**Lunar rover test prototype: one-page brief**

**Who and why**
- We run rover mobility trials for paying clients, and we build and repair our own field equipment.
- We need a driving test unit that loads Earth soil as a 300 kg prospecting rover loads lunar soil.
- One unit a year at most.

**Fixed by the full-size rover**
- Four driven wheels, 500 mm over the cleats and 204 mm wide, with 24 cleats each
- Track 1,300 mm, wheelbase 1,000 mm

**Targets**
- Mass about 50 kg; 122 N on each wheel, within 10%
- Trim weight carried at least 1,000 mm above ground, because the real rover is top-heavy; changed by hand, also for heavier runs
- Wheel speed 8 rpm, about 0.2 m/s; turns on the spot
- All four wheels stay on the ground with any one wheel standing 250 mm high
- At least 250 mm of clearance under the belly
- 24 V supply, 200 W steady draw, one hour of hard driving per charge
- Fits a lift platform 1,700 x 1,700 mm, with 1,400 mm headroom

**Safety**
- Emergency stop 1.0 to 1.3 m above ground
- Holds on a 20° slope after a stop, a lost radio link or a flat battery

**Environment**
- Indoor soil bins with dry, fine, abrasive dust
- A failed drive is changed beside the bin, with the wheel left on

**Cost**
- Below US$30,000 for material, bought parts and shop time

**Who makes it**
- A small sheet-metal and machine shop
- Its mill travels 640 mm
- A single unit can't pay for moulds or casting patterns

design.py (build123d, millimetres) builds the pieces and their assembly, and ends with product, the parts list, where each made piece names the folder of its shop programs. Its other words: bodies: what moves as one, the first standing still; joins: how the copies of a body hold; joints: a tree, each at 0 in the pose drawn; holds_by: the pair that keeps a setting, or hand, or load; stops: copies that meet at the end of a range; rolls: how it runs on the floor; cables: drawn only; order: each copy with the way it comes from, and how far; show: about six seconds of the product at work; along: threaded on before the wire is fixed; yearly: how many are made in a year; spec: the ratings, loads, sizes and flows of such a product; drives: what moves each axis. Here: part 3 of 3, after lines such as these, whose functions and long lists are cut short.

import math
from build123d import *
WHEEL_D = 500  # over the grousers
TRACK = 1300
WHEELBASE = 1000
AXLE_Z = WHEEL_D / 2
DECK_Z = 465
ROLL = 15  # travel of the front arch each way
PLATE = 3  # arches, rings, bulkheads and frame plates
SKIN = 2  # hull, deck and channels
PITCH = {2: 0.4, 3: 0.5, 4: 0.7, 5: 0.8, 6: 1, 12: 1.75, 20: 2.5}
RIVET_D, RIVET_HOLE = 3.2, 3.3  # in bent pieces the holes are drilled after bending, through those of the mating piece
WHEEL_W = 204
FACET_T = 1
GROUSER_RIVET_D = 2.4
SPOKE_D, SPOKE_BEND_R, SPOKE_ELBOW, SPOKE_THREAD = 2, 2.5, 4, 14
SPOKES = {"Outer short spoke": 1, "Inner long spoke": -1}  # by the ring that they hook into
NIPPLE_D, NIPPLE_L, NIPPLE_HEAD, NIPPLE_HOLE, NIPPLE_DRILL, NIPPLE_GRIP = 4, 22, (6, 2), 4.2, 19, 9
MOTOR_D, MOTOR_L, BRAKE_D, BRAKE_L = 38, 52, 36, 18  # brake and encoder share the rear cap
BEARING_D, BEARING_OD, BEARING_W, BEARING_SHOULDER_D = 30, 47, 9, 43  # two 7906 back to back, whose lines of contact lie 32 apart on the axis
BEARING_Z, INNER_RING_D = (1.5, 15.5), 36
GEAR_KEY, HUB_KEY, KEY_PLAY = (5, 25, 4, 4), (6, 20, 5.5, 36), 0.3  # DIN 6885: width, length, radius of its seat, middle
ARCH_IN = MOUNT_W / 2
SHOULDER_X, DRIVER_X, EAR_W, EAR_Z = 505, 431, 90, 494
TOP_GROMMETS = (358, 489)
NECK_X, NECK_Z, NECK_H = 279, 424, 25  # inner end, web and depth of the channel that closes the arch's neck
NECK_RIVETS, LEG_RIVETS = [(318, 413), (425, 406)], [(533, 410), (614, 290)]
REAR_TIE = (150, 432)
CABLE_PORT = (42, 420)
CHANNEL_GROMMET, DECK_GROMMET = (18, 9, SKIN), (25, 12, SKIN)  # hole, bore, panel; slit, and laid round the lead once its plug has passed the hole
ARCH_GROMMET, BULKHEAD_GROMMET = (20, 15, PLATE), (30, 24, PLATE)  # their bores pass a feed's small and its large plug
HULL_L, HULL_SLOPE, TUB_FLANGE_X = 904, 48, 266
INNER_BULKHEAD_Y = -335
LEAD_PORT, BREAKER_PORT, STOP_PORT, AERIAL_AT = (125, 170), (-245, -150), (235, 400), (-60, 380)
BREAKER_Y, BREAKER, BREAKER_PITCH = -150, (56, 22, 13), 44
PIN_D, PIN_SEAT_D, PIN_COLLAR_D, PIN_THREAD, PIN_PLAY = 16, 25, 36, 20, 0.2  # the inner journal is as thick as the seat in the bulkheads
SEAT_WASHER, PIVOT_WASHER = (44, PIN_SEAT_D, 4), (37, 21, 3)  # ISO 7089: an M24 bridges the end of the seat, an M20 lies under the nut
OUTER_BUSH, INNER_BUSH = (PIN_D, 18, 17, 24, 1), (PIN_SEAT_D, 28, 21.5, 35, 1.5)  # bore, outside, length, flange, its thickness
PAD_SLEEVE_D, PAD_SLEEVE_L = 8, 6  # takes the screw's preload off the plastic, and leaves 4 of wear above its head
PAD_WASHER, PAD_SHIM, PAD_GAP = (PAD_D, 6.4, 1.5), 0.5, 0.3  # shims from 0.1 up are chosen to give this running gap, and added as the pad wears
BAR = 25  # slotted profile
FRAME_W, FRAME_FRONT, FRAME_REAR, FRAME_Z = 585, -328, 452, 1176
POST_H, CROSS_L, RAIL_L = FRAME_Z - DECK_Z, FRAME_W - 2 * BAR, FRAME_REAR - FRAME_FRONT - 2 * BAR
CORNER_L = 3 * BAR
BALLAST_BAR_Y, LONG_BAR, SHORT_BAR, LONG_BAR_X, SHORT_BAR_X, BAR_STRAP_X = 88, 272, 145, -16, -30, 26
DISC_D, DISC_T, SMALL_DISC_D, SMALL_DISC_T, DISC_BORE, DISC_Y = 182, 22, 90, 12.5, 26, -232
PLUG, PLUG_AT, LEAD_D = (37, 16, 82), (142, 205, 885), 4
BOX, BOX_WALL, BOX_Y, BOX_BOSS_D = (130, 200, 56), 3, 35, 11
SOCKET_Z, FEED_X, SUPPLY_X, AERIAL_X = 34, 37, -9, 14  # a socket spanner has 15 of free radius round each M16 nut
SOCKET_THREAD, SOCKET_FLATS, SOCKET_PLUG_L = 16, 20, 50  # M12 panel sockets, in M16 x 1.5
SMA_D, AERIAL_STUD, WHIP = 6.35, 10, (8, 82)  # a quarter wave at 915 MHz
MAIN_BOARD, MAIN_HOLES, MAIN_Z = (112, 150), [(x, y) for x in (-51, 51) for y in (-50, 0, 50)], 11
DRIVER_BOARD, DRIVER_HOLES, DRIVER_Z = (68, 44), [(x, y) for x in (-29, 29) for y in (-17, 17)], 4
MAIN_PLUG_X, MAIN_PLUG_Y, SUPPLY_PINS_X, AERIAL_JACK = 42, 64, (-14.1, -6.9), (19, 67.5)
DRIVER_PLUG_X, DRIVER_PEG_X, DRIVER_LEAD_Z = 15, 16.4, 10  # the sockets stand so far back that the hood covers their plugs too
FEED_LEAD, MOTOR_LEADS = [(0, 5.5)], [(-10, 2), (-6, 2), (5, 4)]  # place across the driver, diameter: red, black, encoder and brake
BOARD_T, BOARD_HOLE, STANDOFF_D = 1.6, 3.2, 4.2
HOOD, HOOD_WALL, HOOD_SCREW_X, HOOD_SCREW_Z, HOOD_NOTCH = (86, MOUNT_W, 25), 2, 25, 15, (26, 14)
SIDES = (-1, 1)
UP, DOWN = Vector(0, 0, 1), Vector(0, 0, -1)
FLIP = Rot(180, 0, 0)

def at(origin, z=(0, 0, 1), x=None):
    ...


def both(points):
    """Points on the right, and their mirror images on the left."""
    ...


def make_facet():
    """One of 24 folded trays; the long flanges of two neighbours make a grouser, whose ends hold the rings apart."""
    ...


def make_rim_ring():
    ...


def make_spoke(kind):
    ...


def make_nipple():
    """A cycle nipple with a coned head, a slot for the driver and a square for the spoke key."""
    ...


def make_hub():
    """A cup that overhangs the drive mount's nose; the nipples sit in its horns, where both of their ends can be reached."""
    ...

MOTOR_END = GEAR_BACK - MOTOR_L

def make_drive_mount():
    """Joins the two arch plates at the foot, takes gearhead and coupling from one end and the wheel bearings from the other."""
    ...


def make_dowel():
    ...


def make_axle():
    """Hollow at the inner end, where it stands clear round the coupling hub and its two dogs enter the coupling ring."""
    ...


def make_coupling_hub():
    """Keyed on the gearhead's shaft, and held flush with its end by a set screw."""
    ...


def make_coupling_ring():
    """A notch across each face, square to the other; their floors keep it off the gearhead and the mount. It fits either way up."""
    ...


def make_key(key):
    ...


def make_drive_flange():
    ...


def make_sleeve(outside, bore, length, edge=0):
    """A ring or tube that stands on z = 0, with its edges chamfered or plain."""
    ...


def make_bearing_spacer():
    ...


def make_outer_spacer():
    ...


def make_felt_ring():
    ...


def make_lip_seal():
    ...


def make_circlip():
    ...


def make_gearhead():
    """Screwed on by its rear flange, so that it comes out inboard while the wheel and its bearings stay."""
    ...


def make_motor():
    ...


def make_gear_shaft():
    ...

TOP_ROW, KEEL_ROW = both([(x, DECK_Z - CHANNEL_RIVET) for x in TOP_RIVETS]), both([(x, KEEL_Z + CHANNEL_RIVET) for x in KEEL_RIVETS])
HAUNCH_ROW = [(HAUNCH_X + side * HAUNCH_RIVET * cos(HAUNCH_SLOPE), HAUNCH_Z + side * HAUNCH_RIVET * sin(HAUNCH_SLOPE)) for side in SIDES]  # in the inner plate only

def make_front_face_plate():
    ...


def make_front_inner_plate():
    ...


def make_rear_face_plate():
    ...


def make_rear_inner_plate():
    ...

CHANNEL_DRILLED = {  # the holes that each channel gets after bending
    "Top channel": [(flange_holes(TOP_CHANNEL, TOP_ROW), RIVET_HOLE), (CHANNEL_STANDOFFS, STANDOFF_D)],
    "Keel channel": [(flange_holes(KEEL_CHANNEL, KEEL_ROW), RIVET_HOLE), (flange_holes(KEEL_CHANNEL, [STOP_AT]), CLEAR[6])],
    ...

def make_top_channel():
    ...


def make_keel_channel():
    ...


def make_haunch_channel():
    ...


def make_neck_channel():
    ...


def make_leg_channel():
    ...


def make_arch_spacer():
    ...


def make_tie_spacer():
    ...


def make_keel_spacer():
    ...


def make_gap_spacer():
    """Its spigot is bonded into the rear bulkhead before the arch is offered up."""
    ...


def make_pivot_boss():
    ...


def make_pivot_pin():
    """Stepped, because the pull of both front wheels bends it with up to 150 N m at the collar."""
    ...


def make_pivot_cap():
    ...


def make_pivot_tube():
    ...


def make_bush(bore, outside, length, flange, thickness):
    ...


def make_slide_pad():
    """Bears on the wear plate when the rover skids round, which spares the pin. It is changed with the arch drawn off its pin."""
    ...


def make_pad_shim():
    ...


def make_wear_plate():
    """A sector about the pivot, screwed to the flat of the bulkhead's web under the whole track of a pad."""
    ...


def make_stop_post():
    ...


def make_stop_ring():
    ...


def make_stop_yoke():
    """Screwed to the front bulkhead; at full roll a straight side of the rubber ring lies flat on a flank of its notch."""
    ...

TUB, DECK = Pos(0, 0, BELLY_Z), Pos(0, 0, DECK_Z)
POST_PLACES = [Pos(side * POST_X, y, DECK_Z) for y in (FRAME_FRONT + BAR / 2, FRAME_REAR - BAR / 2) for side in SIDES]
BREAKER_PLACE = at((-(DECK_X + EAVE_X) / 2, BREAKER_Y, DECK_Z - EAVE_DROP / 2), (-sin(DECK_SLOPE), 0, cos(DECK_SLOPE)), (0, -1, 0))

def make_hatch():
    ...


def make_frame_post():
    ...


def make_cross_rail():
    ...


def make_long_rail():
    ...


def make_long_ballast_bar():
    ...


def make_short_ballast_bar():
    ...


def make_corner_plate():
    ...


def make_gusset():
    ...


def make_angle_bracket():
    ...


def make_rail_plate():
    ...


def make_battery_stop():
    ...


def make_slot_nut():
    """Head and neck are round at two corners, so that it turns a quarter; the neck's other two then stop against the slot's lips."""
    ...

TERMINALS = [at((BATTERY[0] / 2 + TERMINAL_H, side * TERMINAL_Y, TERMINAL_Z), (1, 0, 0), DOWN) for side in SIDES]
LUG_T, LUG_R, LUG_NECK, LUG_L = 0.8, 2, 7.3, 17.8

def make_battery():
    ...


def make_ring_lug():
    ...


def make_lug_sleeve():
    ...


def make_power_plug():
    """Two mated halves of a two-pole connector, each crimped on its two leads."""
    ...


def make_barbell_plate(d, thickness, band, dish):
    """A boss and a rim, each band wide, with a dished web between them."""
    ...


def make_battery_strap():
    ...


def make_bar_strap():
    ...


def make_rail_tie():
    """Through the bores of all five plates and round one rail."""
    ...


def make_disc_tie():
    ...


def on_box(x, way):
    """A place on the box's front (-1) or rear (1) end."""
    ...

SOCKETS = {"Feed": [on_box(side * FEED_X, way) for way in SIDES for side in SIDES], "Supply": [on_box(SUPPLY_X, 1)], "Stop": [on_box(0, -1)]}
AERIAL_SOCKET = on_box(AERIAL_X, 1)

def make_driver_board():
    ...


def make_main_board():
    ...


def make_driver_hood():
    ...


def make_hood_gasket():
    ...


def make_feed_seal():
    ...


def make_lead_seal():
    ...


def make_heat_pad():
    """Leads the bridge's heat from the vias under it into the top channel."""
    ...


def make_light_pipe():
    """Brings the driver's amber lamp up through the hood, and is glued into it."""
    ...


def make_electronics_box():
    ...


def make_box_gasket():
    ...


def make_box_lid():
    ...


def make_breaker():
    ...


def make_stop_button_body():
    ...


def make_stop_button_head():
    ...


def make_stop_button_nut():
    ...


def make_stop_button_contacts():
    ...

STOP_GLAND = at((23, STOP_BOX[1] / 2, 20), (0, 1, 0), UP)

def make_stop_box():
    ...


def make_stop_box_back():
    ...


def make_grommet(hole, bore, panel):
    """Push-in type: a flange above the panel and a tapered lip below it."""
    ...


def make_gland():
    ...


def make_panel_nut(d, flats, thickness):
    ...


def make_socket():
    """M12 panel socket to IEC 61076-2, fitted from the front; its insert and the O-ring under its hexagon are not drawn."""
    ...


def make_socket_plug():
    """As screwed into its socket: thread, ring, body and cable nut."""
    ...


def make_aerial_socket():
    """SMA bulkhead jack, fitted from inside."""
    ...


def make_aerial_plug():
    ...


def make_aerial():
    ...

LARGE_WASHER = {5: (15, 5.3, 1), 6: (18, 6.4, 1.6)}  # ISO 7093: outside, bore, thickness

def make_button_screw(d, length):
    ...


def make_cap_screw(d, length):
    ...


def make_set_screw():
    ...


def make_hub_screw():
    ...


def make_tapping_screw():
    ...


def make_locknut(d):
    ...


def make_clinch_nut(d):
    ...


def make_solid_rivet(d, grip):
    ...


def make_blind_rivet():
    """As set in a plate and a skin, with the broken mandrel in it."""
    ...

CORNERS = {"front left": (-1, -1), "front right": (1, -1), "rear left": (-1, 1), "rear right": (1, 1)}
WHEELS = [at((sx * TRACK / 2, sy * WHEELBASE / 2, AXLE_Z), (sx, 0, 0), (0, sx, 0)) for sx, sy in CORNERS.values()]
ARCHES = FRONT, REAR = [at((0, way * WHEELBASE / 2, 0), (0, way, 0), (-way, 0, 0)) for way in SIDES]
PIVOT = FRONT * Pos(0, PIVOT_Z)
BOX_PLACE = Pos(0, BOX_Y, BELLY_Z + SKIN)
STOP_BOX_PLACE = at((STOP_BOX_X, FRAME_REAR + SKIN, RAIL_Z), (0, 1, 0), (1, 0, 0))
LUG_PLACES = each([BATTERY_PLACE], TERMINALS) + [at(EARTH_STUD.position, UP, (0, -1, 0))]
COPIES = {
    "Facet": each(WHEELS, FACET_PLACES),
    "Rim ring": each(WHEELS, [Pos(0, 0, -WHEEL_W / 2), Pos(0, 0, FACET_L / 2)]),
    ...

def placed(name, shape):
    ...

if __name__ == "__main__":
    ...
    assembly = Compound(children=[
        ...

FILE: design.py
        *placed("Bulkhead clinch nut", make_clinch_nut(4)),  # Bulkhead clinch nut
        *placed("Deck clinch nut", make_clinch_nut(4)),  # Deck clinch nut
        *placed("Gusset clinch nut", make_clinch_nut(5)),  # Gusset clinch nut
        *placed("Hatch", make_hatch()),  # Hatch
        *placed("Hatch screw", make_button_screw(4, 10)),  # Hatch screw
        *placed("Deck grommet", make_grommet(*DECK_GROMMET)),  # Deck grommet
        *placed("Front face plate", make_front_face_plate()),  # Front face plate
        *placed("Front inner plate", make_front_inner_plate()),  # Front inner plate
        *placed("Rear face plate", make_rear_face_plate()),  # Rear face plate
        *placed("Rear inner plate", make_rear_inner_plate()),  # Rear inner plate
        *placed("Top channel", make_top_channel()),  # Top channel
        *placed("Keel channel", make_keel_channel()),  # Keel channel
        *placed("Haunch channel", make_haunch_channel()),  # Haunch channel
        *placed("Neck channel", make_neck_channel()),  # Neck channel
        *placed("Leg channel", make_leg_channel()),  # Leg channel
        *placed("Arch rivet", make_blind_rivet()),  # Arch rivet
        *placed("Arch spacer", make_arch_spacer()),  # Arch spacer
        *placed("Spacer screw", make_button_screw(4, 10)),  # Spacer screw
        *placed("Tie spacer", make_tie_spacer()),  # Tie spacer
        *placed("Tie screw", make_button_screw(6, 16)),  # Tie screw
        *placed("Rear tie screw", make_button_screw(6, 16)),  # Rear tie screw
        *placed("Keel spacer", make_keel_spacer()),  # Keel spacer
        *placed("Keel screw", make_button_screw(6, 16)),  # Keel screw
        *placed("Channel grommet", make_grommet(*CHANNEL_GROMMET)),  # Channel grommet
        *placed("Arch grommet", make_grommet(*ARCH_GROMMET)),  # Arch grommet
        *placed("Gap spacer", make_gap_spacer()),  # Gap spacer
        *placed("Rear washer", make_sleeve(*LARGE_WASHER[6])),  # Rear washer
        *placed("Rear screw", make_cap_screw(6, 35)),  # Rear screw
        *placed("Pivot boss", make_pivot_boss()),  # Pivot boss
        *placed("Pivot bush", make_bush(*OUTER_BUSH)),  # Pivot bush
        *placed("Inner pivot bush", make_bush(*INNER_BUSH)),  # Inner pivot bush
        *placed("Pivot pin", make_pivot_pin()),  # Pivot pin
        *placed("Pivot cap", make_pivot_cap()),  # Pivot cap
        *placed("Cap screw", make_button_screw(6, 16)),  # Cap screw
        *placed("Pivot tube", make_pivot_tube()),  # Pivot tube
        *placed("Seat washer", make_sleeve(*SEAT_WASHER)),  # Seat washer
        *placed("Pivot washer", make_sleeve(*PIVOT_WASHER)),  # Pivot washer
        *placed("Pivot nut", make_locknut(PIN_THREAD)),  # Pivot nut
        *placed("Slide pad", make_slide_pad()),  # Slide pad
        *placed("Pad sleeve", make_sleeve(PAD_SLEEVE_D, 6.2, PAD_SLEEVE_L)),  # Pad sleeve
        *placed("Pad washer", make_sleeve(*PAD_WASHER)),  # Pad washer
        *placed("Pad shim", make_pad_shim()),  # Pad shim
        *placed("Pad screw", make_button_screw(6, 20)),  # Pad screw
        *placed("Pad nut", make_clinch_nut(6)),  # Pad nut
        *placed("Wear plate", make_wear_plate()),  # Wear plate
        *placed("Wear plate screw", make_button_screw(4, 10)),  # Wear plate screw
        *placed("Wear plate nut", make_clinch_nut(4)),  # Wear plate nut
        *placed("Stop post", make_stop_post()),  # Stop post
        *placed("Stop screw", make_cap_screw(6, 25)),  # Stop screw
        *placed("Stop nut", make_clinch_nut(6)),  # Stop nut
        *placed("Stop ring", make_stop_ring()),  # Stop ring
        *placed("Stop yoke", make_stop_yoke()),  # Stop yoke
        *placed("Yoke screw", make_button_screw(6, 16)),  # Yoke screw
        *placed("Drive mount", make_drive_mount()),  # Drive mount
        *placed("Dowel", make_dowel()),  # Dowel
        *placed("Foot screw", make_button_screw(3, 8)),  # Foot screw
        *placed("Gearhead", make_gearhead()),  # Gearhead
        *placed("Motor", make_motor()),  # Motor
        *placed("Gear shaft", make_gear_shaft()),  # Gear shaft
        *placed("Gear key", make_key(GEAR_KEY)),  # Gear key
        *placed("Gear screw", make_cap_screw(4, 16)),  # Gear screw
        *placed("Coupling hub", make_coupling_hub()),  # Coupling hub
        *placed("Coupling screw", make_set_screw()),  # Coupling screw
        *placed("Coupling ring", make_coupling_ring()),  # Coupling ring
        *placed("Axle", make_axle()),  # Axle
        *placed("Bearing inner ring", make_sleeve(INNER_RING_D, BEARING_D, BEARING_W)),  # Bearing inner ring
        *placed("Bearing outer ring", make_sleeve(BEARING_OD, INNER_RING_D + 0.5, BEARING_W)),  # Bearing outer ring
        *placed("Bearing spacer", make_bearing_spacer()),  # Bearing spacer
        *placed("Outer spacer", make_outer_spacer()),  # Outer spacer
        *placed("Circlip", make_circlip()),  # Circlip
        *placed("Lip seal", make_lip_seal()),  # Lip seal
        *placed("Felt ring", make_felt_ring()),  # Felt ring
        *placed("Hub key", make_key(HUB_KEY)),  # Hub key
        *placed("Drive flange", make_drive_flange()),  # Drive flange
        *placed("Axle washer", make_sleeve(24, 13, 2.5)),  # Axle washer
        *placed("Axle nut", make_locknut(12)),  # Axle nut
        *placed("Hub", make_hub()),  # Hub
        *placed("Hub screw", make_hub_screw()),  # Hub screw
        *placed("Facet", make_facet()),  # Facet
        *placed("Rim ring", make_rim_ring()),  # Rim ring
        *placed("Ring rivet", make_solid_rivet(RIVET_D, PLATE + FACET_T)),  # Ring rivet
        *placed("Grouser rivet", make_solid_rivet(GROUSER_RIVET_D, 2 * FACET_T)),  # Grouser rivet
        *placed("Outer short spoke", make_spoke("Outer short spoke")),  # Outer short spoke
        *placed("Inner long spoke", make_spoke("Inner long spoke")),  # Inner long spoke
        *placed("Nipple", make_nipple()),  # Nipple
        *placed("Frame post", make_frame_post()),  # Frame post
        *placed("Post screw", make_button_screw(6, 16)),  # Post screw
        *placed("Gusset", make_gusset()),  # Gusset
        *placed("Gusset screw", make_button_screw(5, 12)),  # Gusset screw
        *placed("Cross rail", make_cross_rail()),  # Cross rail
        *placed("Long rail", make_long_rail()),  # Long rail
        *placed("Corner plate", make_corner_plate()),  # Corner plate
        *placed("Angle bracket", make_angle_bracket()),  # Angle bracket
        *placed("Rail plate", make_rail_plate()),  # Rail plate
        *placed("Battery stop", make_battery_stop()),  # Battery stop
        *placed("Slot screw", make_button_screw(5, 10)),  # Slot screw
        *placed("Slot nut", make_slot_nut()),  # Slot nut
        *placed("Long ballast bar", make_long_ballast_bar()),  # Long ballast bar
        *placed("Short ballast bar", make_short_ballast_bar()),  # Short ballast bar
        *placed("Bar strap", make_bar_strap()),  # Bar strap
        *placed("Ballast disc", make_barbell_plate(DISC_D, DISC_T, 12, 8)),  # Ballast disc
        *placed("Trim disc", make_barbell_plate(SMALL_DISC_D, SMALL_DISC_T, 8, 2)),  # Trim disc
        *placed("Disc tie", make_disc_tie()),  # Disc tie
        *placed("Rail tie", make_rail_tie()),  # Rail tie
        *placed("Battery", make_battery()),  # Battery
        *placed("Battery strap", make_battery_strap()),  # Battery strap
        *placed("Ring lug", make_ring_lug()),  # Ring lug
        *placed("Lug sleeve", make_lug_sleeve()),  # Lug sleeve
        *placed("Terminal screw", make_button_screw(5, 10)),  # Terminal screw
        *placed("Power plug", make_power_plug()),  # Power plug
        *placed("Breaker", make_breaker()),  # Breaker
        *placed("Breaker screw", make_button_screw(4, 10)),  # Breaker screw
        *placed("Stop button body", make_stop_button_body()),  # Stop button body
        *placed("Stop button head", make_stop_button_head()),  # Stop button head
        *placed("Stop button nut", make_stop_button_nut()),  # Stop button nut
        *placed("Stop button contacts", make_stop_button_contacts()),  # Stop button contacts
        *placed("Stop box", make_stop_box()),  # Stop box
        *placed("Stop box back", make_stop_box_back()),  # Stop box back
        *placed("Stop box screw", make_button_screw(5, 12)),  # Stop box screw
        *placed("Gland", make_gland()),  # Gland
        *placed("Gland nut", make_panel_nut(12, 15, 2.8)),  # Gland nut
        *placed("Aerial", make_aerial()),  # Aerial
        *placed("Aerial nut", make_panel_nut(AERIAL_STUD, 14, 3)),  # Aerial nut
        *placed("Electronics box", make_electronics_box()),  # Electronics box
        *placed("Box screw", make_button_screw(5, 16)),  # Box screw
        *placed("Box washer", make_sleeve(*LARGE_WASHER[5])),  # Box washer
        *placed("Box nut", make_locknut(5)),  # Box nut
        *placed("Feed socket", make_socket()),  # Feed socket
        *placed("Supply socket", make_socket()),  # Supply socket
        *placed("Stop socket", make_socket()),  # Stop socket
        *placed("Socket nut", make_panel_nut(SOCKET_THREAD, 19, 3)),  # Socket nut
        *placed("Feed plug", make_socket_plug()),  # Feed plug
        *placed("Supply plug", make_socket_plug()),  # Supply plug
        *placed("Stop plug", make_socket_plug()),  # Stop plug
        *placed("Aerial socket", make_aerial_socket()),  # Aerial socket
        *placed("Aerial socket nut", make_panel_nut(SMA_D, 8, 2)),  # Aerial socket nut
        *placed("Aerial plug", make_aerial_plug()),  # Aerial plug
        *placed("Main board", make_main_board()),  # Main board
        *placed("Board screw", make_tapping_screw()),  # Board screw
        *placed("Box gasket", make_box_gasket()),  # Box gasket
        *placed("Box lid", make_box_lid()),  # Box lid
        *placed("Lid screw", make_tapping_screw()),  # Lid screw
        *placed("Standoff", make_sleeve(STANDOFF_D, 3, SKIN + DRIVER_Z)),  # Standoff
        *placed("Driver board", make_driver_board()),  # Driver board
        *placed("Driver screw", make_button_screw(3, 6)),  # Driver screw
        *placed("Heat pad", make_heat_pad()),  # Heat pad
        *placed("Hood gasket", make_hood_gasket()),  # Hood gasket
        *placed("Driver hood", make_driver_hood()),  # Driver hood
        *placed("Feed seal", make_feed_seal()),  # Feed seal
        *placed("Lead seal", make_lead_seal()),  # Lead seal
        *placed("Light pipe", make_light_pipe()),  # Light pipe
        *placed("Hood screw", make_tapping_screw()),  # Hood screw
    ])


# ================================ Product ================================


def copies(name, share=0, of=1):
    """The names of a piece's copies, or of one of several equal shares of them."""
    count = len(COPIES[name]) // of
    return [f"{name}-{share * count + i + 1}" for i in range(count)]


def place_of(copy):
    name, _, number = copy.rpartition("-")
    return COPIES[name][int(number) - 1]


def heading(place, way=UP):
    return [round(v, 5) + 0 for v in (place * Pos(way)).position - place.position]


def put(names, travel, way=UP, then=()):
    """Steps that bring copies in along their own axes, after any further moves; those that come from one side go in together."""
    sides = {}
    for name in names:
        sides.setdefault(tuple(heading(place_of(name), way)), []).append(name)
    if then:
        return [{"put": group, "path": [[travel * v for v in side], *map(list, then)]} for side, group in sides.items()]
    return [{"put": group, "from": list(side), "travel": travel} for side, group in sides.items()]


def bring(names, way, travel):
    return [{"put": names, "from": list(way), "travel": travel}]


def aside(name, first, *steps):
    return [{"group": name, "steps": [{"put": first}, *[step for run in steps for step in run]]}]


def wheel_steps(k):
    """Each spoke's head goes out through its facet's notch and the keyhole's eye and drops into the slot; the nipple then comes through the horn onto its tip."""
    own, out = lambda name: copies(name, k, 4), heading(WHEELS[k])
    spokes = [{"put": [spoke], "in_place": "threaded"} for kind in SPOKES for spoke in own(kind)]
    return aside(
        f"wheel {k + 1}", own("Rim ring")[:1], bring(own("Facet")[::2], out, WHEEL_W), bring(own("Facet")[1::2], out, WHEEL_W), bring(own("Rim ring")[1:], out, 10),
        put(own("Ring rivet"), 10), put(own("Grouser rivet"), 6), put(own("Hub"), 100), spokes, put(own("Nipple"), NIPPLE_L + 2),
    )


def drive_steps(k):
    own, out = lambda name: copies(name, k, 4), heading(WHEELS[k])
    bearings = [bring(list(rings), out, 90) for rings in zip(own("Bearing inner ring"), own("Bearing outer ring"))]
    return [
        *aside(f"gear motor {k + 1}", own("Gearhead") + own("Motor") + own("Gear shaft"), put(own("Gear key"), 8), put(own("Coupling hub"), 30), put(own("Coupling screw"), 6)),
        *aside(f"axle {k + 1}", own("Axle"), bearings[0], put(own("Bearing spacer"), 80), put(own("Outer spacer"), 80), bearings[1]),
        *aside(
            f"drive {k + 1}", own("Drive mount"), put(own("Dowel"), 8), bring([f"@axle {k + 1}"], out, 45), put(own("Circlip"), 60), bring(own("Lip seal"), out, 60), put(own("Felt ring"), 65),
            put(own("Hub key"), 4), put(own("Drive flange"), 60), put(own("Axle washer"), 35), put(own("Axle nut"), 32),
            put(own("Coupling ring"), 65, DOWN), bring([f"@gear motor {k + 1}"], heading(WHEELS[k], DOWN), 85), put(own("Gear screw"), 20),
        ),
    ]


def arch_steps(k, name, back, early, face, late):
    """Each channel, spacer and drive is fastened to the inner plate as soon as it lies there; the face plate then closes the box."""
    own, out = lambda piece: copies(piece, k, 2), heading(ARCHES[k])
    spots = {copy: (ARCHES[k].inverse() * place_of(copy)).position for piece in ("Arch rivet", "Spacer screw", "Tie screw", "Foot screw") for copy in own(piece)}
    inner = lambda piece: [copy for copy in own(piece) if spots[copy].Z < 0]
    channels = [
        ([f"@{name} top"], TOP_ROW), ([f"@{name} keel"], KEEL_ROW), *[([f"@{name} haunch {i + 1}"], both(HAUNCH_ROW)[2 * i:2 * i + 2]) for i in range(2)],
        (own("Neck channel"), both(NECK_RIVETS)), (own("Leg channel"), both(LEG_RIVETS)),
    ]
    riveted = [
        bring(channel, out, 10) + put([copy for copy in inner("Arch rivet") if any(math.dist(tuple(spots[copy])[:2], point) < 1 for point in row)], 20)
        for channel, row in channels
    ]
    return [
        *drive_steps(2 * k), *drive_steps(2 * k + 1),
        *aside(f"{name} top", own("Top channel"), put(own("Standoff"), 8, DOWN), put(own("Channel grommet"), 8)),
        *aside(f"{name} keel", own("Keel channel"), bring(own("Keel spacer")[:1], UP, 25)),
        *[step for i, channel in enumerate(own("Haunch channel")) for step in aside(f"{name} haunch {i + 1}", [channel], bring([own("Keel spacer")[i + 1]], heading(place_of(channel)), 25))],
        *[step for i in (2 * k, 2 * k + 1) for step in aside(f"hood {i + 1}", [f"Driver hood-{i + 1}"], bring([f"Feed seal-{i + 1}", f"Lead seal-{i + 1}"], DOWN, 25), put([f"Light pipe-{i + 1}"], 20))],
        *aside(
            f"{name} arch", [back], put(own("Arch grommet"), 8), *riveted, put(own("Arch spacer"), 10), put(inner("Spacer screw") + inner("Tie screw"), 20),
            *[bring([f"@drive {i + 1}"], out, 10) + put([copy for copy in copies("Foot screw", i, 4) if spots[copy].Z < 0], 20) for i in (2 * k, 2 * k + 1)],
            early, bring([face], out, 10), put([copy for copy in spots if spots[copy].Z > 0] + own("Keel screw"), 20), late,
            put(own("Heat pad") + own("Hood gasket"), 30), put(own("Driver board"), 30), put(own("Driver screw"), 10),
            *[bring([f"@hood {i + 1}"], UP, 32) for i in (2 * k, 2 * k + 1)], put(own("Hood screw"), 12),
        ),
    ]


BAR_LENGTHS = {"Frame post": POST_H, "Cross rail": CROSS_L, "Long rail": RAIL_L, "Long ballast bar": LONG_BAR}


def in_bars(name, bars, first=0, last=None):
    """Of the slot nuts or screws from first to last, those that go into one of these bars."""

    def holds(bar, nut):
        spot = (place_of(bar).inverse() * nut).position
        return max(abs(spot.X), abs(spot.Y)) < BAR / 2 and 0 < spot.Z < BAR_LENGTHS[bar.rpartition("-")[0]]

    return [copy for copy, nut in list(zip(copies(name), COPIES["Slot nut"]))[first:last] if any(holds(bar, nut) for bar in bars)]


def onto_post(fitting, first, last, travel):
    """A fitting slides down from the top of its post, with its nuts already on their screws."""
    screws, nuts = (in_bars(name, copies("Frame post"), first, last) for name in ("Slot screw", "Slot nut"))
    return aside(fitting.lower(), [fitting], put(screws, 11), put(nuts, 8, DOWN)) + bring([f"@{fitting.lower()}"], UP, travel)


def laid(bar):
    """A level bar is laid in place with its nuts, each of which has dropped into its slot and turned a quarter."""
    nuts = [
        {"put": [nut], "from": heading(place_of(nut)), "travel": 8, "turn": {"at": list(place_of(nut).position), "axis": heading(place_of(nut)), "angle": 90}}
        for nut in in_bars("Slot nut", [bar])
    ]
    return aside(bar.lower(), [bar], nuts) + bring([f"@{bar.lower()}"], UP, 30)


def bulkhead_steps(k, copy):
    return aside(f"bulkhead {k + 1}", [copy], put(copies("Bulkhead clinch nut", k, 3) + copies("Bulkhead grommet", k, 3), 8))


AHEAD, ASTERN = (0, -1, 0), (0, 1, 0)
BULKHEAD_COPIES = ["Pivot bulkhead-1", "Inner bulkhead-1", "Rear bulkhead-1"]
CROSS_RAILS, SIDE_RAILS, INNER_RAILS = copies("Cross rail"), copies("Long rail")[:2], copies("Long rail")[2:]
ORDER = [
    *aside("front inner", ["Front inner plate-1"], put(copies("Pad nut") + ["Stop nut-1"], 6)),
    *arch_steps(
        0, "front", "@front inner", put(["Pivot boss-1"], 10), "Front face plate-1",
        [
            *put(["Pivot bush-1", "Inner pivot bush-1", "Stop post-1"], 25), *put(["Stop ring-1"], 25),
            *[step for name in ("Pad shim", "Pad washer", "Slide pad", "Pad sleeve") for step in put(copies(name), 20)], *put(copies("Pad screw") + copies("Stop screw"), 35),
        ],
    ),
    *aside("rear face", ["Rear face plate-1"], put(copies("Tie spacer"), 10, DOWN), put(copies("Rear tie screw"), 20)),
    *arch_steps(1, "rear", "Rear inner plate-1", [], "@rear face", []),
    *[step for k in range(4) for step in wheel_steps(k)],
    *[step for k, copy in enumerate(BULKHEAD_COPIES) for step in bulkhead_steps(k, copy)],
    *aside(
        "box", ["Electronics box-1"], put([copy for use in SOCKETS for copy in copies(f"{use} socket")], 18), put(copies("Socket nut"), 15, then=[(0, 0, BOX[2])]),
        put(["Aerial socket-1"], 15, DOWN, [(0, 0, BOX[2])]), put(["Aerial socket nut-1"], 10), put(["Main board-1"], 50), put(copies("Board screw"), 12),
    ),
    *aside(
        "deck", ["Deck-1"], put(copies("Deck clinch nut") + copies("Deck grommet"), 8), put(copies("Frame post"), 10), put(copies("Post screw"), 20), put(["Breaker-1"], 10),
        put(copies("Breaker screw"), 12), put(["Aerial-1"], 12), put(["Aerial nut-1"], 10),
    ),
    *aside(
        "stop box", ["Stop box-1"], put(["Stop button body-1", "Stop button head-1"], 20), put(["Stop button nut-1"], 55, DOWN), put(["Gland-1"], 12), put(["Gland nut-1"], 8, then=[(0, -35, 0)]),
        put(["Stop button contacts-1"], 45, DOWN),
    ),
    *aside(
        "pivot block", ["@bulkhead 1"], put(copies("Wear plate nut"), 4), bring(["Stop yoke-1", *copies("Wear plate")], AHEAD, 10), put(copies("Yoke screw") + copies("Wear plate screw"), 20),
        put(["Pivot pin-1"], 165), bring(["Pivot tube-1"], ASTERN, 160), bring(["@bulkhead 2"], ASTERN, 45), put(["Seat washer-1"], 40), put(["Pivot washer-1"], 35), put(["Pivot nut-1"], 32),
    ),
    {"put": ["Tub-1"]},
    *put(copies("Tub clinch nut") + copies("Gusset clinch nut"), 4),
    *bring(["@pivot block"], AHEAD, 160), *bring(["@bulkhead 3"], ASTERN, 30), *put(copies("Hull rivet") + copies("Belly screw"), 20),
    *[step for parts in (copies("Belly washer"), ["Ring lug-3", "Lug sleeve-3"], copies("Belly nut")) for step in put(parts, 15, then=[(0, -60, 0)])],
    *bring(copies("Gap spacer"), ASTERN, 10), *bring(["@rear arch"], ASTERN, 10), *put(copies("Rear washer"), 65, then=[(0, 0, 200)]), *put(copies("Rear screw"), 65, then=[(0, 0, 200)]),
    *bring(["@front arch"], AHEAD, 70), *put(["Pivot cap-1"], 5), *put(["Cap screw-1"], 20),
    *bring(["@box"], UP, 180), *put(copies("Box screw"), 20), *put(copies("Box washer"), 14), *put(copies("Box nut"), 14),
    *put(["Box gasket-1"], 125), *put(["Box lid-1"], 125), *put(copies("Lid screw"), 12), *put([copy for use in (*SOCKETS, "Aerial") for copy in copies(f"{use} plug")], 12, then=[(0, 0, 180)]),
    *bring(["@deck"], UP, 60), *put(copies("Deck screw"), 12), *put(["Hatch-1"], 10), *put(copies("Hatch screw"), 12),
    *[step for k, gusset in enumerate(copies("Gusset")) for step in onto_post(gusset, 32 + 2 * k, 34 + 2 * k, POST_H)], *put(copies("Gusset screw"), POST_H),
    *[step for k, plate in enumerate(copies("Corner plate")) for step in onto_post(plate, 4 * k, 4 * k + 4, CORNER_L + 5)],
    *[step for rail in CROSS_RAILS + SIDE_RAILS for step in laid(rail) + put(in_bars("Slot screw", [rail], 0, 32), 11)],
    *put(["Rail plate-1"], 10), *bring(copies("Angle bracket")[:4], UP, 30), *put(in_bars("Slot screw", CROSS_RAILS, 40, 52), 11),
    *[step for rail in INNER_RAILS for step in laid(rail) + put(in_bars("Slot screw", [rail], 40, 48), 11, then=[(0, 0, 30)]) + put(in_bars("Slot screw", [rail], 48, 52), 11)],
    *put(["Stop box back-1"], 10), *bring(["@stop box"], ASTERN, 10), *put(copies("Stop box screw"), 14),
    *laid("Long ballast bar-1"), *bring(copies("Angle bracket")[4:], UP, 30), *put(["Battery stop-1"], 10), *put(copies("Slot screw")[52:], 11),
    *bring(["Long ballast bar-2"], UP, 10), *bring(["Short ballast bar-1"], UP, 10), {"put": copies("Bar strap"), "in_place": "tied"},
    *put(["Battery-1"], 50), {"put": ["Battery strap-1"], "in_place": "tied"}, *put(copies("Ring lug")[:2] + copies("Lug sleeve")[:2], 10), *put(copies("Terminal screw"), 12), *put(["Power plug-1"], 10),
    *aside("upper discs", ["Ballast disc-2"], put(["Ballast disc-3"], 10), [{"put": copies("Disc tie"), "in_place": "tied"}]),
    *put(["Ballast disc-1"], 10), *bring(["@upper discs"], UP, 10), *[step for disc in copies("Trim disc") for step in put([disc], 40, DOWN)], {"put": copies("Rail tie"), "in_place": "tied"},
    *[step for k in range(4) for step in bring([f"@wheel {k + 1}"], heading(WHEELS[k]), 220) + put(copies("Hub screw", k, 4), 12)],
]


def made(material, finish, *names):
    return {name: {"folder": name.lower().replace(" ", "_"), "material": material, "finish": finish} for name in names}


def bought(what, *names, **more):
    return {name: {"bought": what, **more} for name in names}


def tapped(d, start, end, pitch=None, male=False):
    return {"male": male, "d": d, "pitch": pitch or PITCH[d], "from": list(start), "to": list(end)}


def tapped_at(places, d, depth, pitch=None):
    return [tapped(d, place.position, (place * Pos(0, 0, -depth)).position, pitch) for place in places]


GEAR_MOTOR = "planetary gear motor 52 mm with rear flange, 24 V 2 A, 625:1, 8 rpm, 30 N m, 45 N m peak, encoder, spring-applied brake 24 V 0.1 A"
WHEEL_BEARING = "angular contact ball bearing 7906, 30 x 47 x 9, 25 degrees, sealed, for pairing with 150 N of preload, 5.9 kN static"
STOP_UNIT = "emergency stop button 22 mm, 40 mm head, twist release, 2 NC"
RING_TERMINAL = "crimp ring terminal M5, blue, 1.5-2.5 mm2"
CONNECTORS = {"Feed": "M12 A, 5 pins, 60 V, 4 A", "Supply": "M12 L, 4 pins, 63 V, 16 A", "Stop": "M12 B, 5 pins, 60 V, 4 A"}  # three codings, so that no plug fits a wrong socket
SMA_PITCH = 0.706  # 1/4-36 UNS
BRASS = {"material": "brass", "finish": "nickel"}
RUBBER = {"material": "rubber", "finish": "black rubber"}
BRIGHT, BLACK = {"finish": "stainless steel"}, {"finish": "blackened steel"}

PIECES = {
    **made("aluminium 5052-H32", "aluminium", "Tub", "Deck", "Hatch", "Pivot bulkhead", "Inner bulkhead", "Rear bulkhead", *CHANNEL_DRILLED, "Facet", "Box lid", "Stop box back"),
    **made("aluminium 6061-T6", "aluminium", "Front face plate", "Front inner plate", "Rear face plate", "Rear inner plate", "Rim ring", "Drive mount", "Arch spacer", "Tie spacer", "Keel spacer",
           "Gap spacer", "Pivot boss", "Pivot tube", "Stop post", "Stop yoke", "Gusset", "Corner plate", "Angle bracket", "Rail plate", "Battery stop"),
    **made("aluminium 6063-T6", "aluminium", "Frame post", "Cross rail", "Long rail", "Long ballast bar", "Short ballast bar"),
    **made("aluminium 7075-T6", "aluminium", "Hub"),
    **made("alloy steel 42CrMo4", "blackened steel", "Axle", "Coupling hub", "Pivot pin", "Pivot cap"),  # from bar that comes hardened and tempered, 750 MPa yield
    **made("stainless steel 303", "stainless steel", "Drive flange", "Bearing spacer", "Outer spacer"),
    **made("stainless steel 304", "stainless steel", "Wear plate", "Pad shim"),
    **made("phosphor bronze", "bronze", "Coupling ring"),
    **{name: {**piece, "flexible": True} for name, piece in made("stainless steel 304", "stainless steel", *SPOKES).items()},  # hard-drawn spoke wire of 1,100 MPa yield, laced at 500 N outside and 330 N inside with locking compound
    **made("acetal (POM)", "black plastic", "Slide pad"),
    **made("rubber", "black rubber", "Stop ring"),
    **made("felt", "grey felt", "Felt ring"),
    **made("foam", "black foam", "Box gasket", "Hood gasket", "Feed seal", "Lead seal"),
    **made("PA12", "black plastic", "Driver hood", "Electronics box"),
    **made("PA12", "yellow plastic", "Stop box"),
    **made("FR4", "green plastic", "Driver board", "Main board"),
    **bought(GEAR_MOTOR, "Gearhead", material="steel", finish="steel", grams=760),
    **bought(GEAR_MOTOR, "Motor", material="steel", finish="black paint", grams=320),  # gears, rotor, brake and encoder are not drawn
    **bought(GEAR_MOTOR, "Gear shaft", material="steel C45", finish="steel", grams=43),
    **bought("parallel key DIN6885 A 5 x 5 x 25, steel C45", "Gear key", material="steel C45", finish="bright steel", grams=4.7),
    **bought("parallel key DIN6885 A 6 x 6 x 20, steel C45", "Hub key", material="steel C45", finish="bright steel", grams=5.3),
    **bought("ISO2338 4x8", "Dowel"),
    **bought(WHEEL_BEARING, "Bearing inner ring", material="bearing steel", finish="ground steel", grams=17),
    **bought(WHEEL_BEARING, "Bearing outer ring", material="bearing steel", finish="ground steel", grams=33),  # with the balls, cage and seals
    **bought("bore circlip DIN 472 47 x 1.75, groove 49.5 x 1.85", "Circlip", material="spring steel", grams=6.7, flexible=True, **BLACK),
    **bought("rotary shaft seal 35 x 47 x 7, type A, nbr", "Lip seal", material="rubber", finish="black rubber", grams=11),
    **bought("flanged plain bush 16 x 18 x 17, flange 24, plastic", "Pivot bush", material="filled pa6 with solid lubricant", finish="dark grey plastic", grams=1.6),
    **bought("flanged plain bush 25 x 28 x 21.5, flange 35, plastic", "Inner pivot bush", material="filled pa6 with solid lubricant", finish="dark grey plastic", grams=4.6),
    **bought("spoke nipple M2 x 22, nickel-plated brass", "Nipple", grams=1.9, threads=[tapped(2, (0, 0, -NIPPLE_L), (0, 0, SPOKE_THREAD - NIPPLE_L))], **BRASS),
    **bought("RIVET 3.2x4", "Ring rivet", material="aluminium", finish="aluminium", grams=0.23),
    **bought("RIVET 2.4x2", "Grouser rivet", material="aluminium", finish="aluminium", grams=0.08),
    **bought("blind rivet ISO 15977 3.2 x 10, aluminium on a steel mandrel", "Hull rivet", material="aluminium AlMg3.5", finish="aluminium", grams=0.45, set=True),
    **bought("steel blind rivet 3.2 x 10, dome, zinc steel, grip 5 to 6.5", "Arch rivet", material="mild steel", finish="zinc steel", grams=0.87, set=True),
    **bought("hammer nut for profile 25, slot 6, M5, steel", "Slot nut", material="mild steel", finish="zinc steel", grams=1, threads=[tapped(5, (0, 0, 1.3), (0, 0, -3.1))]),
    **bought("compression limiter M6 x 6, outside 8, zinc steel", "Pad sleeve", material="mild steel", finish="zinc steel", grams=1),
    **bought("large or penny washer M6, 30 x 1.5, zinc steel", "Pad washer", material="mild steel", finish="zinc steel", grams=7.9),
    **bought("large or penny washer ISO7093 M5, 15 x 1, zinc steel", "Box washer", material="mild steel", finish="zinc steel", grams=1.2),
    **bought("large or penny washer ISO7093 M6, 18 x 1.6, zinc steel", "Rear washer", material="mild steel", finish="zinc steel", grams=2.8),
    **bought("slit rubber grommet, hole 18, bore 9, panel 2", "Channel grommet", grams=2.5, **RUBBER),
    **bought("slit rubber grommet, hole 25, bore 12, panel 2", "Deck grommet", grams=5, **RUBBER),
    **bought("push-in rubber grommet, hole 20, bore 15, panel 3", "Arch grommet", grams=2.5, **RUBBER),
    **bought("push-in rubber grommet, hole 30, bore 24, panel 3", "Bulkhead grommet", grams=4, **RUBBER),
    **bought("thermal gap pad 15 x 15 x 4.5, 3 W/mK, self-adhesive", "Heat pad", material="silicone", finish="grey rubber", grams=3),  # drawn as squeezed to 4
    **bought("ISO7380 M3x6", "Driver screw"),
    **bought("ISO7380 M3x8", "Foot screw", **BLACK),
    **bought("ISO7380 M4x10", "Deck screw", "Hatch screw", "Spacer screw", "Breaker screw", "Wear plate screw", **BRIGHT),
    **bought("ISO7380 M5x10", "Slot screw", "Terminal screw", **BLACK),
    **bought("ISO7380 M5x12", "Gusset screw", "Stop box screw", **BLACK),
    **bought("ISO7380 M5x16", "Box screw", "Belly screw", **BLACK),
    **bought("ISO7380 M6x16", "Tie screw", "Rear tie screw", "Yoke screw", "Cap screw", "Post screw", **BRIGHT),
    **bought("ISO7380 M6x16", "Keel screw", **BLACK),
    **bought("ISO7380 M6x20", "Pad screw", **BRIGHT),
    **bought("ISO4762 M4x16", "Gear screw"),
    **bought("ISO4026 M4x4", "Coupling screw"),
    **bought("ISO4762 M6x25", "Stop screw"),
    **bought("ISO4762 M6x35", "Rear screw"),
    **bought("ISO10642 M5x12", "Hub screw", **BRIGHT),
    **bought("TAPPING 2.9x9.5", "Board screw", "Lid screw", "Hood screw"),
    **bought("ISO7040 M5", "Box nut", "Belly nut"),
    **bought("ISO7040 M12", "Axle nut"),
    **bought("ISO7040 M20", "Pivot nut"),
    **bought("ISO7089 M12", "Axle washer"),
    **bought("ISO7089 M5", "Belly washer"),
    **bought("ISO7089 M20", "Pivot washer"),
    **bought("ISO7089 M24", "Seat washer"),
    **bought("CLINCH M4", "Tub clinch nut", "Bulkhead clinch nut", "Deck clinch nut", "Wear plate nut"),
    **bought("CLINCH M5", "Gusset clinch nut"),
    **bought("CLINCH M6", "Pad nut", "Stop nut"),
    **bought("STANDOFF M3x6", "Standoff"),
    **bought("panel light pipe 3 x 17.5 with a 4 mm dome, amber", "Light pipe", material="PC", finish="#e8901a plastic", grams=0.2),
    **bought("GLAND M12", "Gland"),
    **bought("thin panel nut M12x1.5, hexagon 15, 2.8 thick, brass", "Gland nut", material="brass", finish="nickel", grams=2.27, threads=[tapped(12, (0, 0, 0), (0, 0, 2.8), 1.5)]),
    **bought("thin panel nut M16x1.5, hexagon 19, 3 thick, brass", "Socket nut", grams=2.8, threads=[tapped(SOCKET_THREAD, (0, 0, 0), (0, 0, 3), 1.5)], **BRASS),
    **{
        name: piece for use, kind in CONNECTORS.items() for name, piece in {
            **bought(f"panel socket {kind}, IP67, hexagon {SOCKET_FLATS} with O-ring", f"{use} socket", grams=21, threads=[tapped(SOCKET_THREAD, (0, 0, -15), (0, 0, 0), 1.5, True), tapped(12, (0, 0, -5), (0, 0, 4), 1)], **BRASS),
            **bought(f"cable plug {kind}, IP67", f"{use} plug", material="pa66", finish="black plastic", grams=23, threads=[tapped(12, (0, 0, -4.5), (0, 0, 4), 1, True)]),
        }.items()
    },
    **bought("SMA bulkhead jack on a 60 mm lead", "Aerial socket", grams=5, threads=[tapped(SMA_D, (0, 0, -BOX_WALL), (0, 0, 8), SMA_PITCH, True)], **BRASS),
    **bought("SMA panel nut, hexagon 8, 2 thick", "Aerial socket nut", grams=0.4, threads=[tapped(SMA_D, (0, 0, 0), (0, 0, 2), SMA_PITCH)], **BRASS),
    **bought("SMA plug for RG174", "Aerial plug", grams=4, threads=[tapped(SMA_D, (0, 0, 3), (0, 0, 8), SMA_PITCH)], **BRASS),
    **bought("screw-mount whip aerial 915 MHz, quarter wave, M10x1 stud, RG174 lead", "Aerial", material="TPE", finish="black plastic", grams=18, threads=[tapped(AERIAL_STUD, (0, 0, -10), (0, 0, 0), 1, True)]),
    **bought("thin panel nut M10x1, hexagon 14, 3 thick, brass", "Aerial nut", grams=2.3, threads=[tapped(AERIAL_STUD, (0, 0, 0), (0, 0, 3), 1)], **BRASS),
    **bought("barbell plate 5 lb, cast iron, 1 inch bore", "Ballast disc", material="cast iron", finish="black paint", grams=2270),
    **bought("barbell plate 1 lb, cast iron, 1 inch bore", "Trim disc", material="cast iron", finish="black paint", grams=450),
    **bought("cable tie 4.8 x 430, nylon, 220 N", "Disc tie", "Rail tie", material="pa66", finish="natural white nylon", grams=2.5, flexible=True),
    **bought("webbing strap 20 mm with buckle, black", "Bar strap", material="nylon webbing", finish="black fabric", grams=8, flexible=True),
    **bought("webbing strap 20 mm with buckle, tan", "Battery strap", material="nylon webbing", finish="#7a6a50 fabric", grams=20, flexible=True),
    **bought("LiFePO4 battery 24 V 10 Ah, 181 x 77 x 167, with 30 A protection board and thermistor", "Battery", material="ABS", finish="#55555a plastic", grams=2700, threads=tapped_at(TERMINALS, 5, 10)),
    **bought(RING_TERMINAL, "Ring lug", material="copper, tinned", finish="tin", grams=0.76),
    **bought(RING_TERMINAL, "Lug sleeve", material="pvc", finish="blue plastic", grams=0.09),
    **bought("two-pole keyed battery connector 50 A, mated pair, red", "Power plug", material="PC", finish="#b02a22 plastic", grams=70),  # hangs on its four crimped leads; both halves are one solid
    **bought("surface-mount circuit breaker and main switch, 32 V DC 20 A", "Breaker", material="PC", finish="#b02a22 plastic", grams=30),
    **bought(STOP_UNIT, "Stop button body", material="pa6", finish="black plastic", grams=14, threads=[tapped(22, (0, 0, -13), (0, 0, -0.5), 1.5, True)]),
    **bought(STOP_UNIT, "Stop button head", material="pa6", finish="red plastic", grams=14),
    **bought(STOP_UNIT, "Stop button nut", material="pa6", finish="grey plastic", grams=4, threads=[tapped(22, (0, 0, -SKIN - 6), (0, 0, -SKIN), 1.5)]),
    **bought(STOP_UNIT, "Stop button contacts", material="pa6", finish="grey plastic", grams=28),
}

TURNING = [
    "Hub", "Hub screw", "Facet", "Rim ring", "Ring rivet", "Grouser rivet", *SPOKES, "Nipple", "Drive flange", "Hub key", "Axle", "Axle washer", "Axle nut",
    "Bearing inner ring", "Bearing spacer", "Coupling ring", "Coupling hub", "Coupling screw", "Gear shaft", "Gear key",
]
ON_EACH_ARCH = [
    *CHANNEL_DRILLED, "Arch rivet", "Arch spacer", "Spacer screw", "Tie screw", "Keel spacer", "Keel screw", "Channel grommet", "Arch grommet",
    "Drive mount", "Dowel", "Foot screw", "Gearhead", "Motor", "Gear screw", "Bearing outer ring", "Outer spacer", "Circlip", "Lip seal", "Felt ring",
    "Standoff", "Heat pad", "Driver board", "Driver screw", "Hood gasket", "Driver hood", "Feed seal", "Lead seal", "Light pipe", "Hood screw",
]
ON_FRONT_ARCH = [
    "Front face plate", "Front inner plate", "Pivot boss", "Pivot bush", "Inner pivot bush", "Slide pad", "Pad sleeve", "Pad washer", "Pad shim", "Pad screw", "Pad nut",
    "Stop post", "Stop screw", "Stop nut", "Stop ring",
]


def joined(name, hosts, how):
    """Joins equal shares of a piece's copies to each host in turn."""
    return [[copy, host, how] for k, host in enumerate(hosts) for copy in copies(name, k, len(hosts))]


# Every screw in tapped metal or a clinch nut goes in with medium thread locker, and every loose nut on a screw or shaft is self-locking
JOINS = [
    *joined("Bearing inner ring", copies("Axle"), "press"),
    *joined("Lip seal", copies("Drive mount"), "press"),
    *joined("Felt ring", copies("Drive mount"), "glue"),
    *joined("Dowel", copies("Drive mount"), "press"),
    *[join for channel in CHANNEL_DRILLED for plate in ("face", "inner") for join in joined(channel, [f"Front {plate} plate-1", f"Rear {plate} plate-1"], "glue")],
    *joined("Keel spacer", [channel for k in range(2) for name in ("Keel channel", "Haunch channel") for channel in copies(name, k, 2)], "glue"),
    *joined("Gap spacer", ["Rear bulkhead-1"], "glue"),
    *[[bush, "Pivot boss-1", "press"] for bush in ("Pivot bush-1", "Inner pivot bush-1")],
    *[["Pivot boss-1", plate, "glue"] for plate in ("Front inner plate-1", "Front face plate-1")],
    ["Stop ring-1", "Stop post-1", "glue"],
    *[join for name in ("Light pipe", "Feed seal", "Lead seal") for join in joined(name, copies("Driver hood"), "glue")],
    *joined("Heat pad", copies("Top channel"), "glue"),
    *joined("Standoff", copies("Top channel"), "press"),
    *joined("Tub clinch nut", ["Tub-1"], "press"),
    *joined("Gusset clinch nut", ["Tub-1"], "press"),
    *joined("Deck clinch nut", ["Deck-1"], "press"),
    *joined("Bulkhead clinch nut", BULKHEAD_COPIES, "press"),
    *joined("Wear plate nut", ["Pivot bulkhead-1"], "press"),
    *[join for name in ("Pad nut", "Stop nut") for join in joined(name, ["Front inner plate-1"], "press")],
    *[[strap, bar, "tie"] for strap in copies("Bar strap") for bar in copies("Long ballast bar") + ["Short ballast bar-1"]],
    *[["Battery strap-1", held, "tie"] for held in ("Battery-1", "Long rail-3", "Long rail-4")],
    *[[tie, disc, "tie"] for tie in copies("Disc tie") for disc in copies("Ballast disc")[1:]],
    *[[tie, held, "tie"] for tie, rail in zip(copies("Rail tie"), ("Long rail-4", "Long rail-3")) for held in (rail, *copies("Ballast disc"), *copies("Trim disc"))],
]


def cable(d, colour, *points):
    """Points are (body, place, direction)."""
    return {"d": d, "finish": f"{colour} rubber", "through": [[body, list(Vector(place)), list(Vector(way).normalized())] for body, place, way in points]}


def hull(*points):
    return [("hull", place, way) for place, way in points]


def along(place, *heights):
    """Points of the hull on the z axis of a place."""
    return hull(*[((place * Pos(0, 0, z)).position, heading(place)) for z in heights])


def backward(points):
    return [(body, place, -Vector(way)) for body, place, way in reversed(points)]


def pigtail(d, colour, pin, socket, tail=15):
    """Inside the box, from a plug on the main board to the back of a socket."""
    return cable(d, colour, *along(BOX_PLACE * Pos(*pin, MAIN_Z), 5), *along(BOX_PLACE * socket, -tail))


def from_plug(socket):
    return along(BOX_PLACE * socket, SOCKET_PLUG_L - 6, SOCKET_PLUG_L + 5)


def wheel_cables(sx, sy):
    """The feed from the box through the arch to a driver, and the motor, brake and encoder leads down the leg."""
    arch, y, (port_x, port_z), ahead, out = "front arch" if sy < 0 else "hull", sy * WHEELBASE / 2, CABLE_PORT, (0, sy, 0), (sx, 0, 0)
    lead_z, socket = DECK_Z + DRIVER_LEAD_Z, on_box(sx * FEED_X, sy)
    feed = [
        *from_plug(socket),
        *hull(((sx * port_x, sy * (-INNER_BULKHEAD_Y - 15), port_z), ahead), ((sx * port_x, sy * (HULL_L / 2 - 5), port_z), ahead)),
        (arch, (sx * port_x, y - sy * (ARCH_IN - 3), port_z), ahead),
        (arch, (sx * (port_x + 26), y, port_z + 4), (sx, 0, 0.3)),
        (arch, (sx * REAR_TIE[0], y, DECK_Z - 17), out),
        (arch, (sx * (TOP_GROMMETS[0] - 22), y, NECK_Z + 10), out),
        (arch, (sx * TOP_GROMMETS[0], y, DECK_Z - 8), UP),
        (arch, (sx * (TOP_GROMMETS[0] + 19), y, lead_z), out),
        (arch, (sx * (DRIVER_X - DRIVER_PLUG_X), y, lead_z), out),
    ]
    motor = TRACK / 2 + MOTOR_END - 5
    leg = [  # x, height and their directions
        (TOP_GROMMETS[1], DECK_Z - 3, 0, -1), (501, 435, 2, -3), (522, 395, 2, -3), (566, 330, 2, -3), (575, 305, 0, -1), (560, 289, -1, 0), (motor + 14, 288, -1, 0), (motor, AXLE_Z + MOTOR_D / 2 + 4, 0, -1),
    ]
    leads = [
        cable(
            d, colour, *[(arch, (sx * (DRIVER_X + x), y + sx * pin, lead_z), out) for x in (DRIVER_PLUG_X, HOOD[0] / 2)],
            *[(arch, (sx * x, y + sx * shift, z), (sx * dx, 0, dz)) for x, z, dx, dz in leg],
        )
        for (pin, d), colour, shift in zip(MOTOR_LEADS, ("red", "black", "black"), (-3.2, -1.1, 2.1))
    ]
    return [pigtail(4, "black", (sx * MAIN_PLUG_X, sy * MAIN_PLUG_Y), socket), cable(FEED_LEAD[0][1], "black", *feed), *leads]


def supply_cables():
    (px, py, pz), reach = PLUG_AT, PLUG[2] / 2 - 6
    black, red, earth = [(place * Pos(LUG_NECK + 4, 0, LUG_R)).position for place in LUG_PLACES]
    (lx, ly), (bx, by), supply = LEAD_PORT, BREAKER_PORT, SOCKETS["Supply"][0]
    poles = [Pos(side * 2.2, 0) * supply for side in SIDES]

    def to_breaker(side):
        terminal = BREAKER_PLACE * at((-side * 8, BREAKER[1] / 2, 8), (0, 1, 0))
        return hull(((bx, by + side * 2.5, DECK_Z - 8), UP), ((bx, by + side * 2.5, DECK_Z + 3), UP), ((bx - 30, by + side * 5, DECK_Z + 24), (-1, 0, 0)), (terminal.position, heading(terminal, DOWN)))

    def up_the_leads(dx, dy):
        return hull(((lx + dx, ly + dy, DECK_Z - 12), UP), ((lx + dx, ly + dy, DECK_Z + 8), UP))

    behind = BOX_Y + BOX[1] / 2 + 100
    return [
        cable(4, "red", *hull((red, DOWN), ((px + 8, py, pz + reach + 15), DOWN), ((px + 8, py, pz + reach), DOWN))),
        cable(4, "black", *hull((black, DOWN), ((px - 12, py - 8, pz + 150), DOWN), ((px - 8, py, pz + reach + 15), DOWN), ((px - 8, py, pz + reach), DOWN))),
        cable(4, "red", *hull(((px + 8, py, pz - reach), DOWN), ((px + 3, py - 8, pz - 150), DOWN)), *backward(up_the_leads(2.5, -1.5)),
              *hull(((lx - 40, ly - 30, DECK_Z - 50), (-1, -1, 0)), ((bx + 40, by + 30, DECK_Z - 35), (-1, -1, 0))), *to_breaker(1)),
        cable(4, "red", *from_plug(poles[0]), *hull(((-70, behind, 395), (-1, 0, 0.4)), ((-140, 120, 405), (0, -1, 0)), ((-200, by - 3, DECK_Z - 42), (-1, -0.3, 0))), *to_breaker(-1)),
        cable(4, "black", *from_plug(poles[1]), *hull(((60, behind, 395), (1, 0, 0.6))), *up_the_leads(-2.5, -1.5), *hull(((px - 3, py - 8, pz - 150), UP), ((px - 8, py, pz - reach), UP))),
        cable(3, "black", *hull((earth, AHEAD), ((95, 300, 360), (0.2, -1, 0.8))), *up_the_leads(0, 3), *hull(((lx - 5, py + 45, pz - 230), UP), ((px - 8, py + 3, pz - reach - 6), UP))),
        *[pigtail(4, colour, (x, MAIN_PLUG_Y), pole) for colour, x, pole in zip(("red", "black"), SUPPLY_PINS_X, poles)],
    ]


def stop_cables():
    """From the box up through the deck, and in the inner slot of the rear right post to the button."""
    (sx, sy), post, gland = STOP_PORT, POST_PLACES[3].position, STOP_BOX_PLACE * STOP_GLAND
    slot = post.X - BAR / 2 + 4
    route = hull(
        ((35, -160, 375), (1, 0, 1)), ((150, 0, 415), (0.3, 1, 0)), ((sx - 5, sy - 50, 425), (0.1, 1, 0)), ((sx, sy, DECK_Z - 8), UP), ((sx, sy, DECK_Z + 8), UP),
        ((slot - 20, post.Y, DECK_Z + 70), (0.3, 0, 1)), ((slot, post.Y, DECK_Z + 140), UP), ((slot, post.Y, FRAME_Z - 110), UP),
        ((slot - 30, post.Y + 5, FRAME_Z - 75), (-1, 0.3, 0)), ((gland.position.X + 18, gland.position.Y - 6, FRAME_Z - 75), (-1, 0.3, 0)),
    )
    return [pigtail(4, "black", (0, -MAIN_PLUG_Y), SOCKETS["Stop"][0]), cable(5, "black", *from_plug(SOCKETS["Stop"][0]), *route, *backward(along(gland, -8, 24)))]


def aerial_cables():
    foot = DECK * Pos(*AERIAL_AT) * FLIP
    coax = [*along(BOX_PLACE * AERIAL_SOCKET, 20, 30), *hull(((0, 280, 345), (-0.3, 1, 0.3))), *backward(along(foot, 10, 30))]
    return [pigtail(2, "black", AERIAL_JACK, AERIAL_SOCKET, 10), cable(3, "black", *coax)]


#   24 V, 20 A: battery > ring lugs > hanging connector > breaker (red lead) > L-coded plug > main board, 2.5 mm2; 15 A fuse on the board.
#     The thin black wire bonds the battery's minus to the hull. The pack's thermistor is wired to its own protection board.
#   24 V switched, 11 A peak: relays K1 and K2 (16 A each) in series > a 4 A blade fuse for each feed > four A-coded plugs (4 A) > a five-core feed to each driver, 0.75 mm2
#     (plus, minus, brake, two for the serial bus). A feed carries 2.7 A at most; a shorted bridge or a chafed core (16 A or more) opens its own fuse and no other.
#     K1 closes first and charges the drivers through 47 ohm; K2 then bridges the resistor.
#   24 V brakes, 0.4 A: K1 > 1 A fuse > second contact of the stop button > fifth core of each feed > brake coil > a transistor on its driver.
#     The springs close the brakes (0.1 N m at the motor, 60 at the wheel) on a stop, a lost link, a flat battery or a dead driver.
#   3.3 V, 1 A: 1 A fuse > step-down converter on the main board > inertial sensor and controller with radio > coaxial lead > whip on the deck.
#   3.3 V, 30 mA: a regulator on each driver > its controller and the motor's encoder, by a six-core lead that also serves the brake.
#   Motors, 0.04 N m/A: each on its driver's H-bridge (0.2 ohm, 6 A, limited to 2.7 A = 40 N m at 60% efficiency, and to a mean of 1.8 A over 30 s) by a red and a black lead, 0.75 mm2.
#   Stop button, by a four-core cable and a B-coded plug: one contact lies in series with K1's coil, the other with K2's coil and the brakes.
#     The controller reads the button and both relays, drops them on a remote stop or a lost link, won't start with a welded one, and stays off until the handset re-arms it.
#   Every lead has a plug that passes the holes on its way: a feed stays in its arch when that comes off.
CABLES = [one for corner in CORNERS.values() for one in wheel_cables(*corner)] + supply_cables() + stop_cables() + aerial_cables()

product = {
    "name": "Lunar rover mobility test unit, first build",
    "yearly": 1,
    "pieces": PIECES,
    "bodies": {
        "hull": ["Tub-1"],
        "front arch": [copy for name in ON_EACH_ARCH for copy in copies(name, 0, 2)] + [copy for name in ON_FRONT_ARCH for copy in copies(name)],
        **{f"{corner} wheel": [copy for name in TURNING for copy in copies(name, k, 4)] for k, corner in enumerate(CORNERS)},
    },
    "joins": JOINS,
    "joints": [
        {"name": "front roll", "type": "hinge", "on": "hull", "moves": "front arch", "at": list(PIVOT.position), "axis": [0, 1, 0], "range": [-ROLL, ROLL], "holds_by": "load"},  # the ground under the front wheels sets it
        *[
            {"name": corner, "type": "hinge", "on": "front arch" if k < 2 else "hull", "moves": f"{corner} wheel", "at": list(WHEELS[k].position), "axis": [1, 0, 0]}
            for k, corner in enumerate(CORNERS)
        ],
    ],
    "stops": [{"joint": "front roll", "at": way * ROLL, "between": ["Stop ring-1", "Stop yoke-1"]} for way in SIDES],
    "drives": [{"joint": corner, "by": [f"Gearhead-{k + 1}", f"Gear shaft-{k + 1}"], "rated": 30, "peak": 40, "speed": 48, "brake": True} for k, corner in enumerate(CORNERS)],
    "rolls": {"along": [0, -1, 0], "wheels": [[corner, *copies("Facet", k, 4)] for k, corner in enumerate(CORNERS)]},
    "cables": CABLES,
    "order": ORDER,
    "show": [{"move": {"roll": 800}, "seconds": 4}, {"move": {"roll": 400}, "seconds": 2}],
    "spec": {
        "grams": 50000,
        "size": [TRACK + WHEEL_W, WHEELBASE + WHEEL_D, 1260],
        "volts": 24,
        "watts": 200,
        "loads": [{"joint": "front roll", "newton_metres": 242}],  # at a stop in heavy trim, with the whole front load on the outer edge of one wheel
    },
}
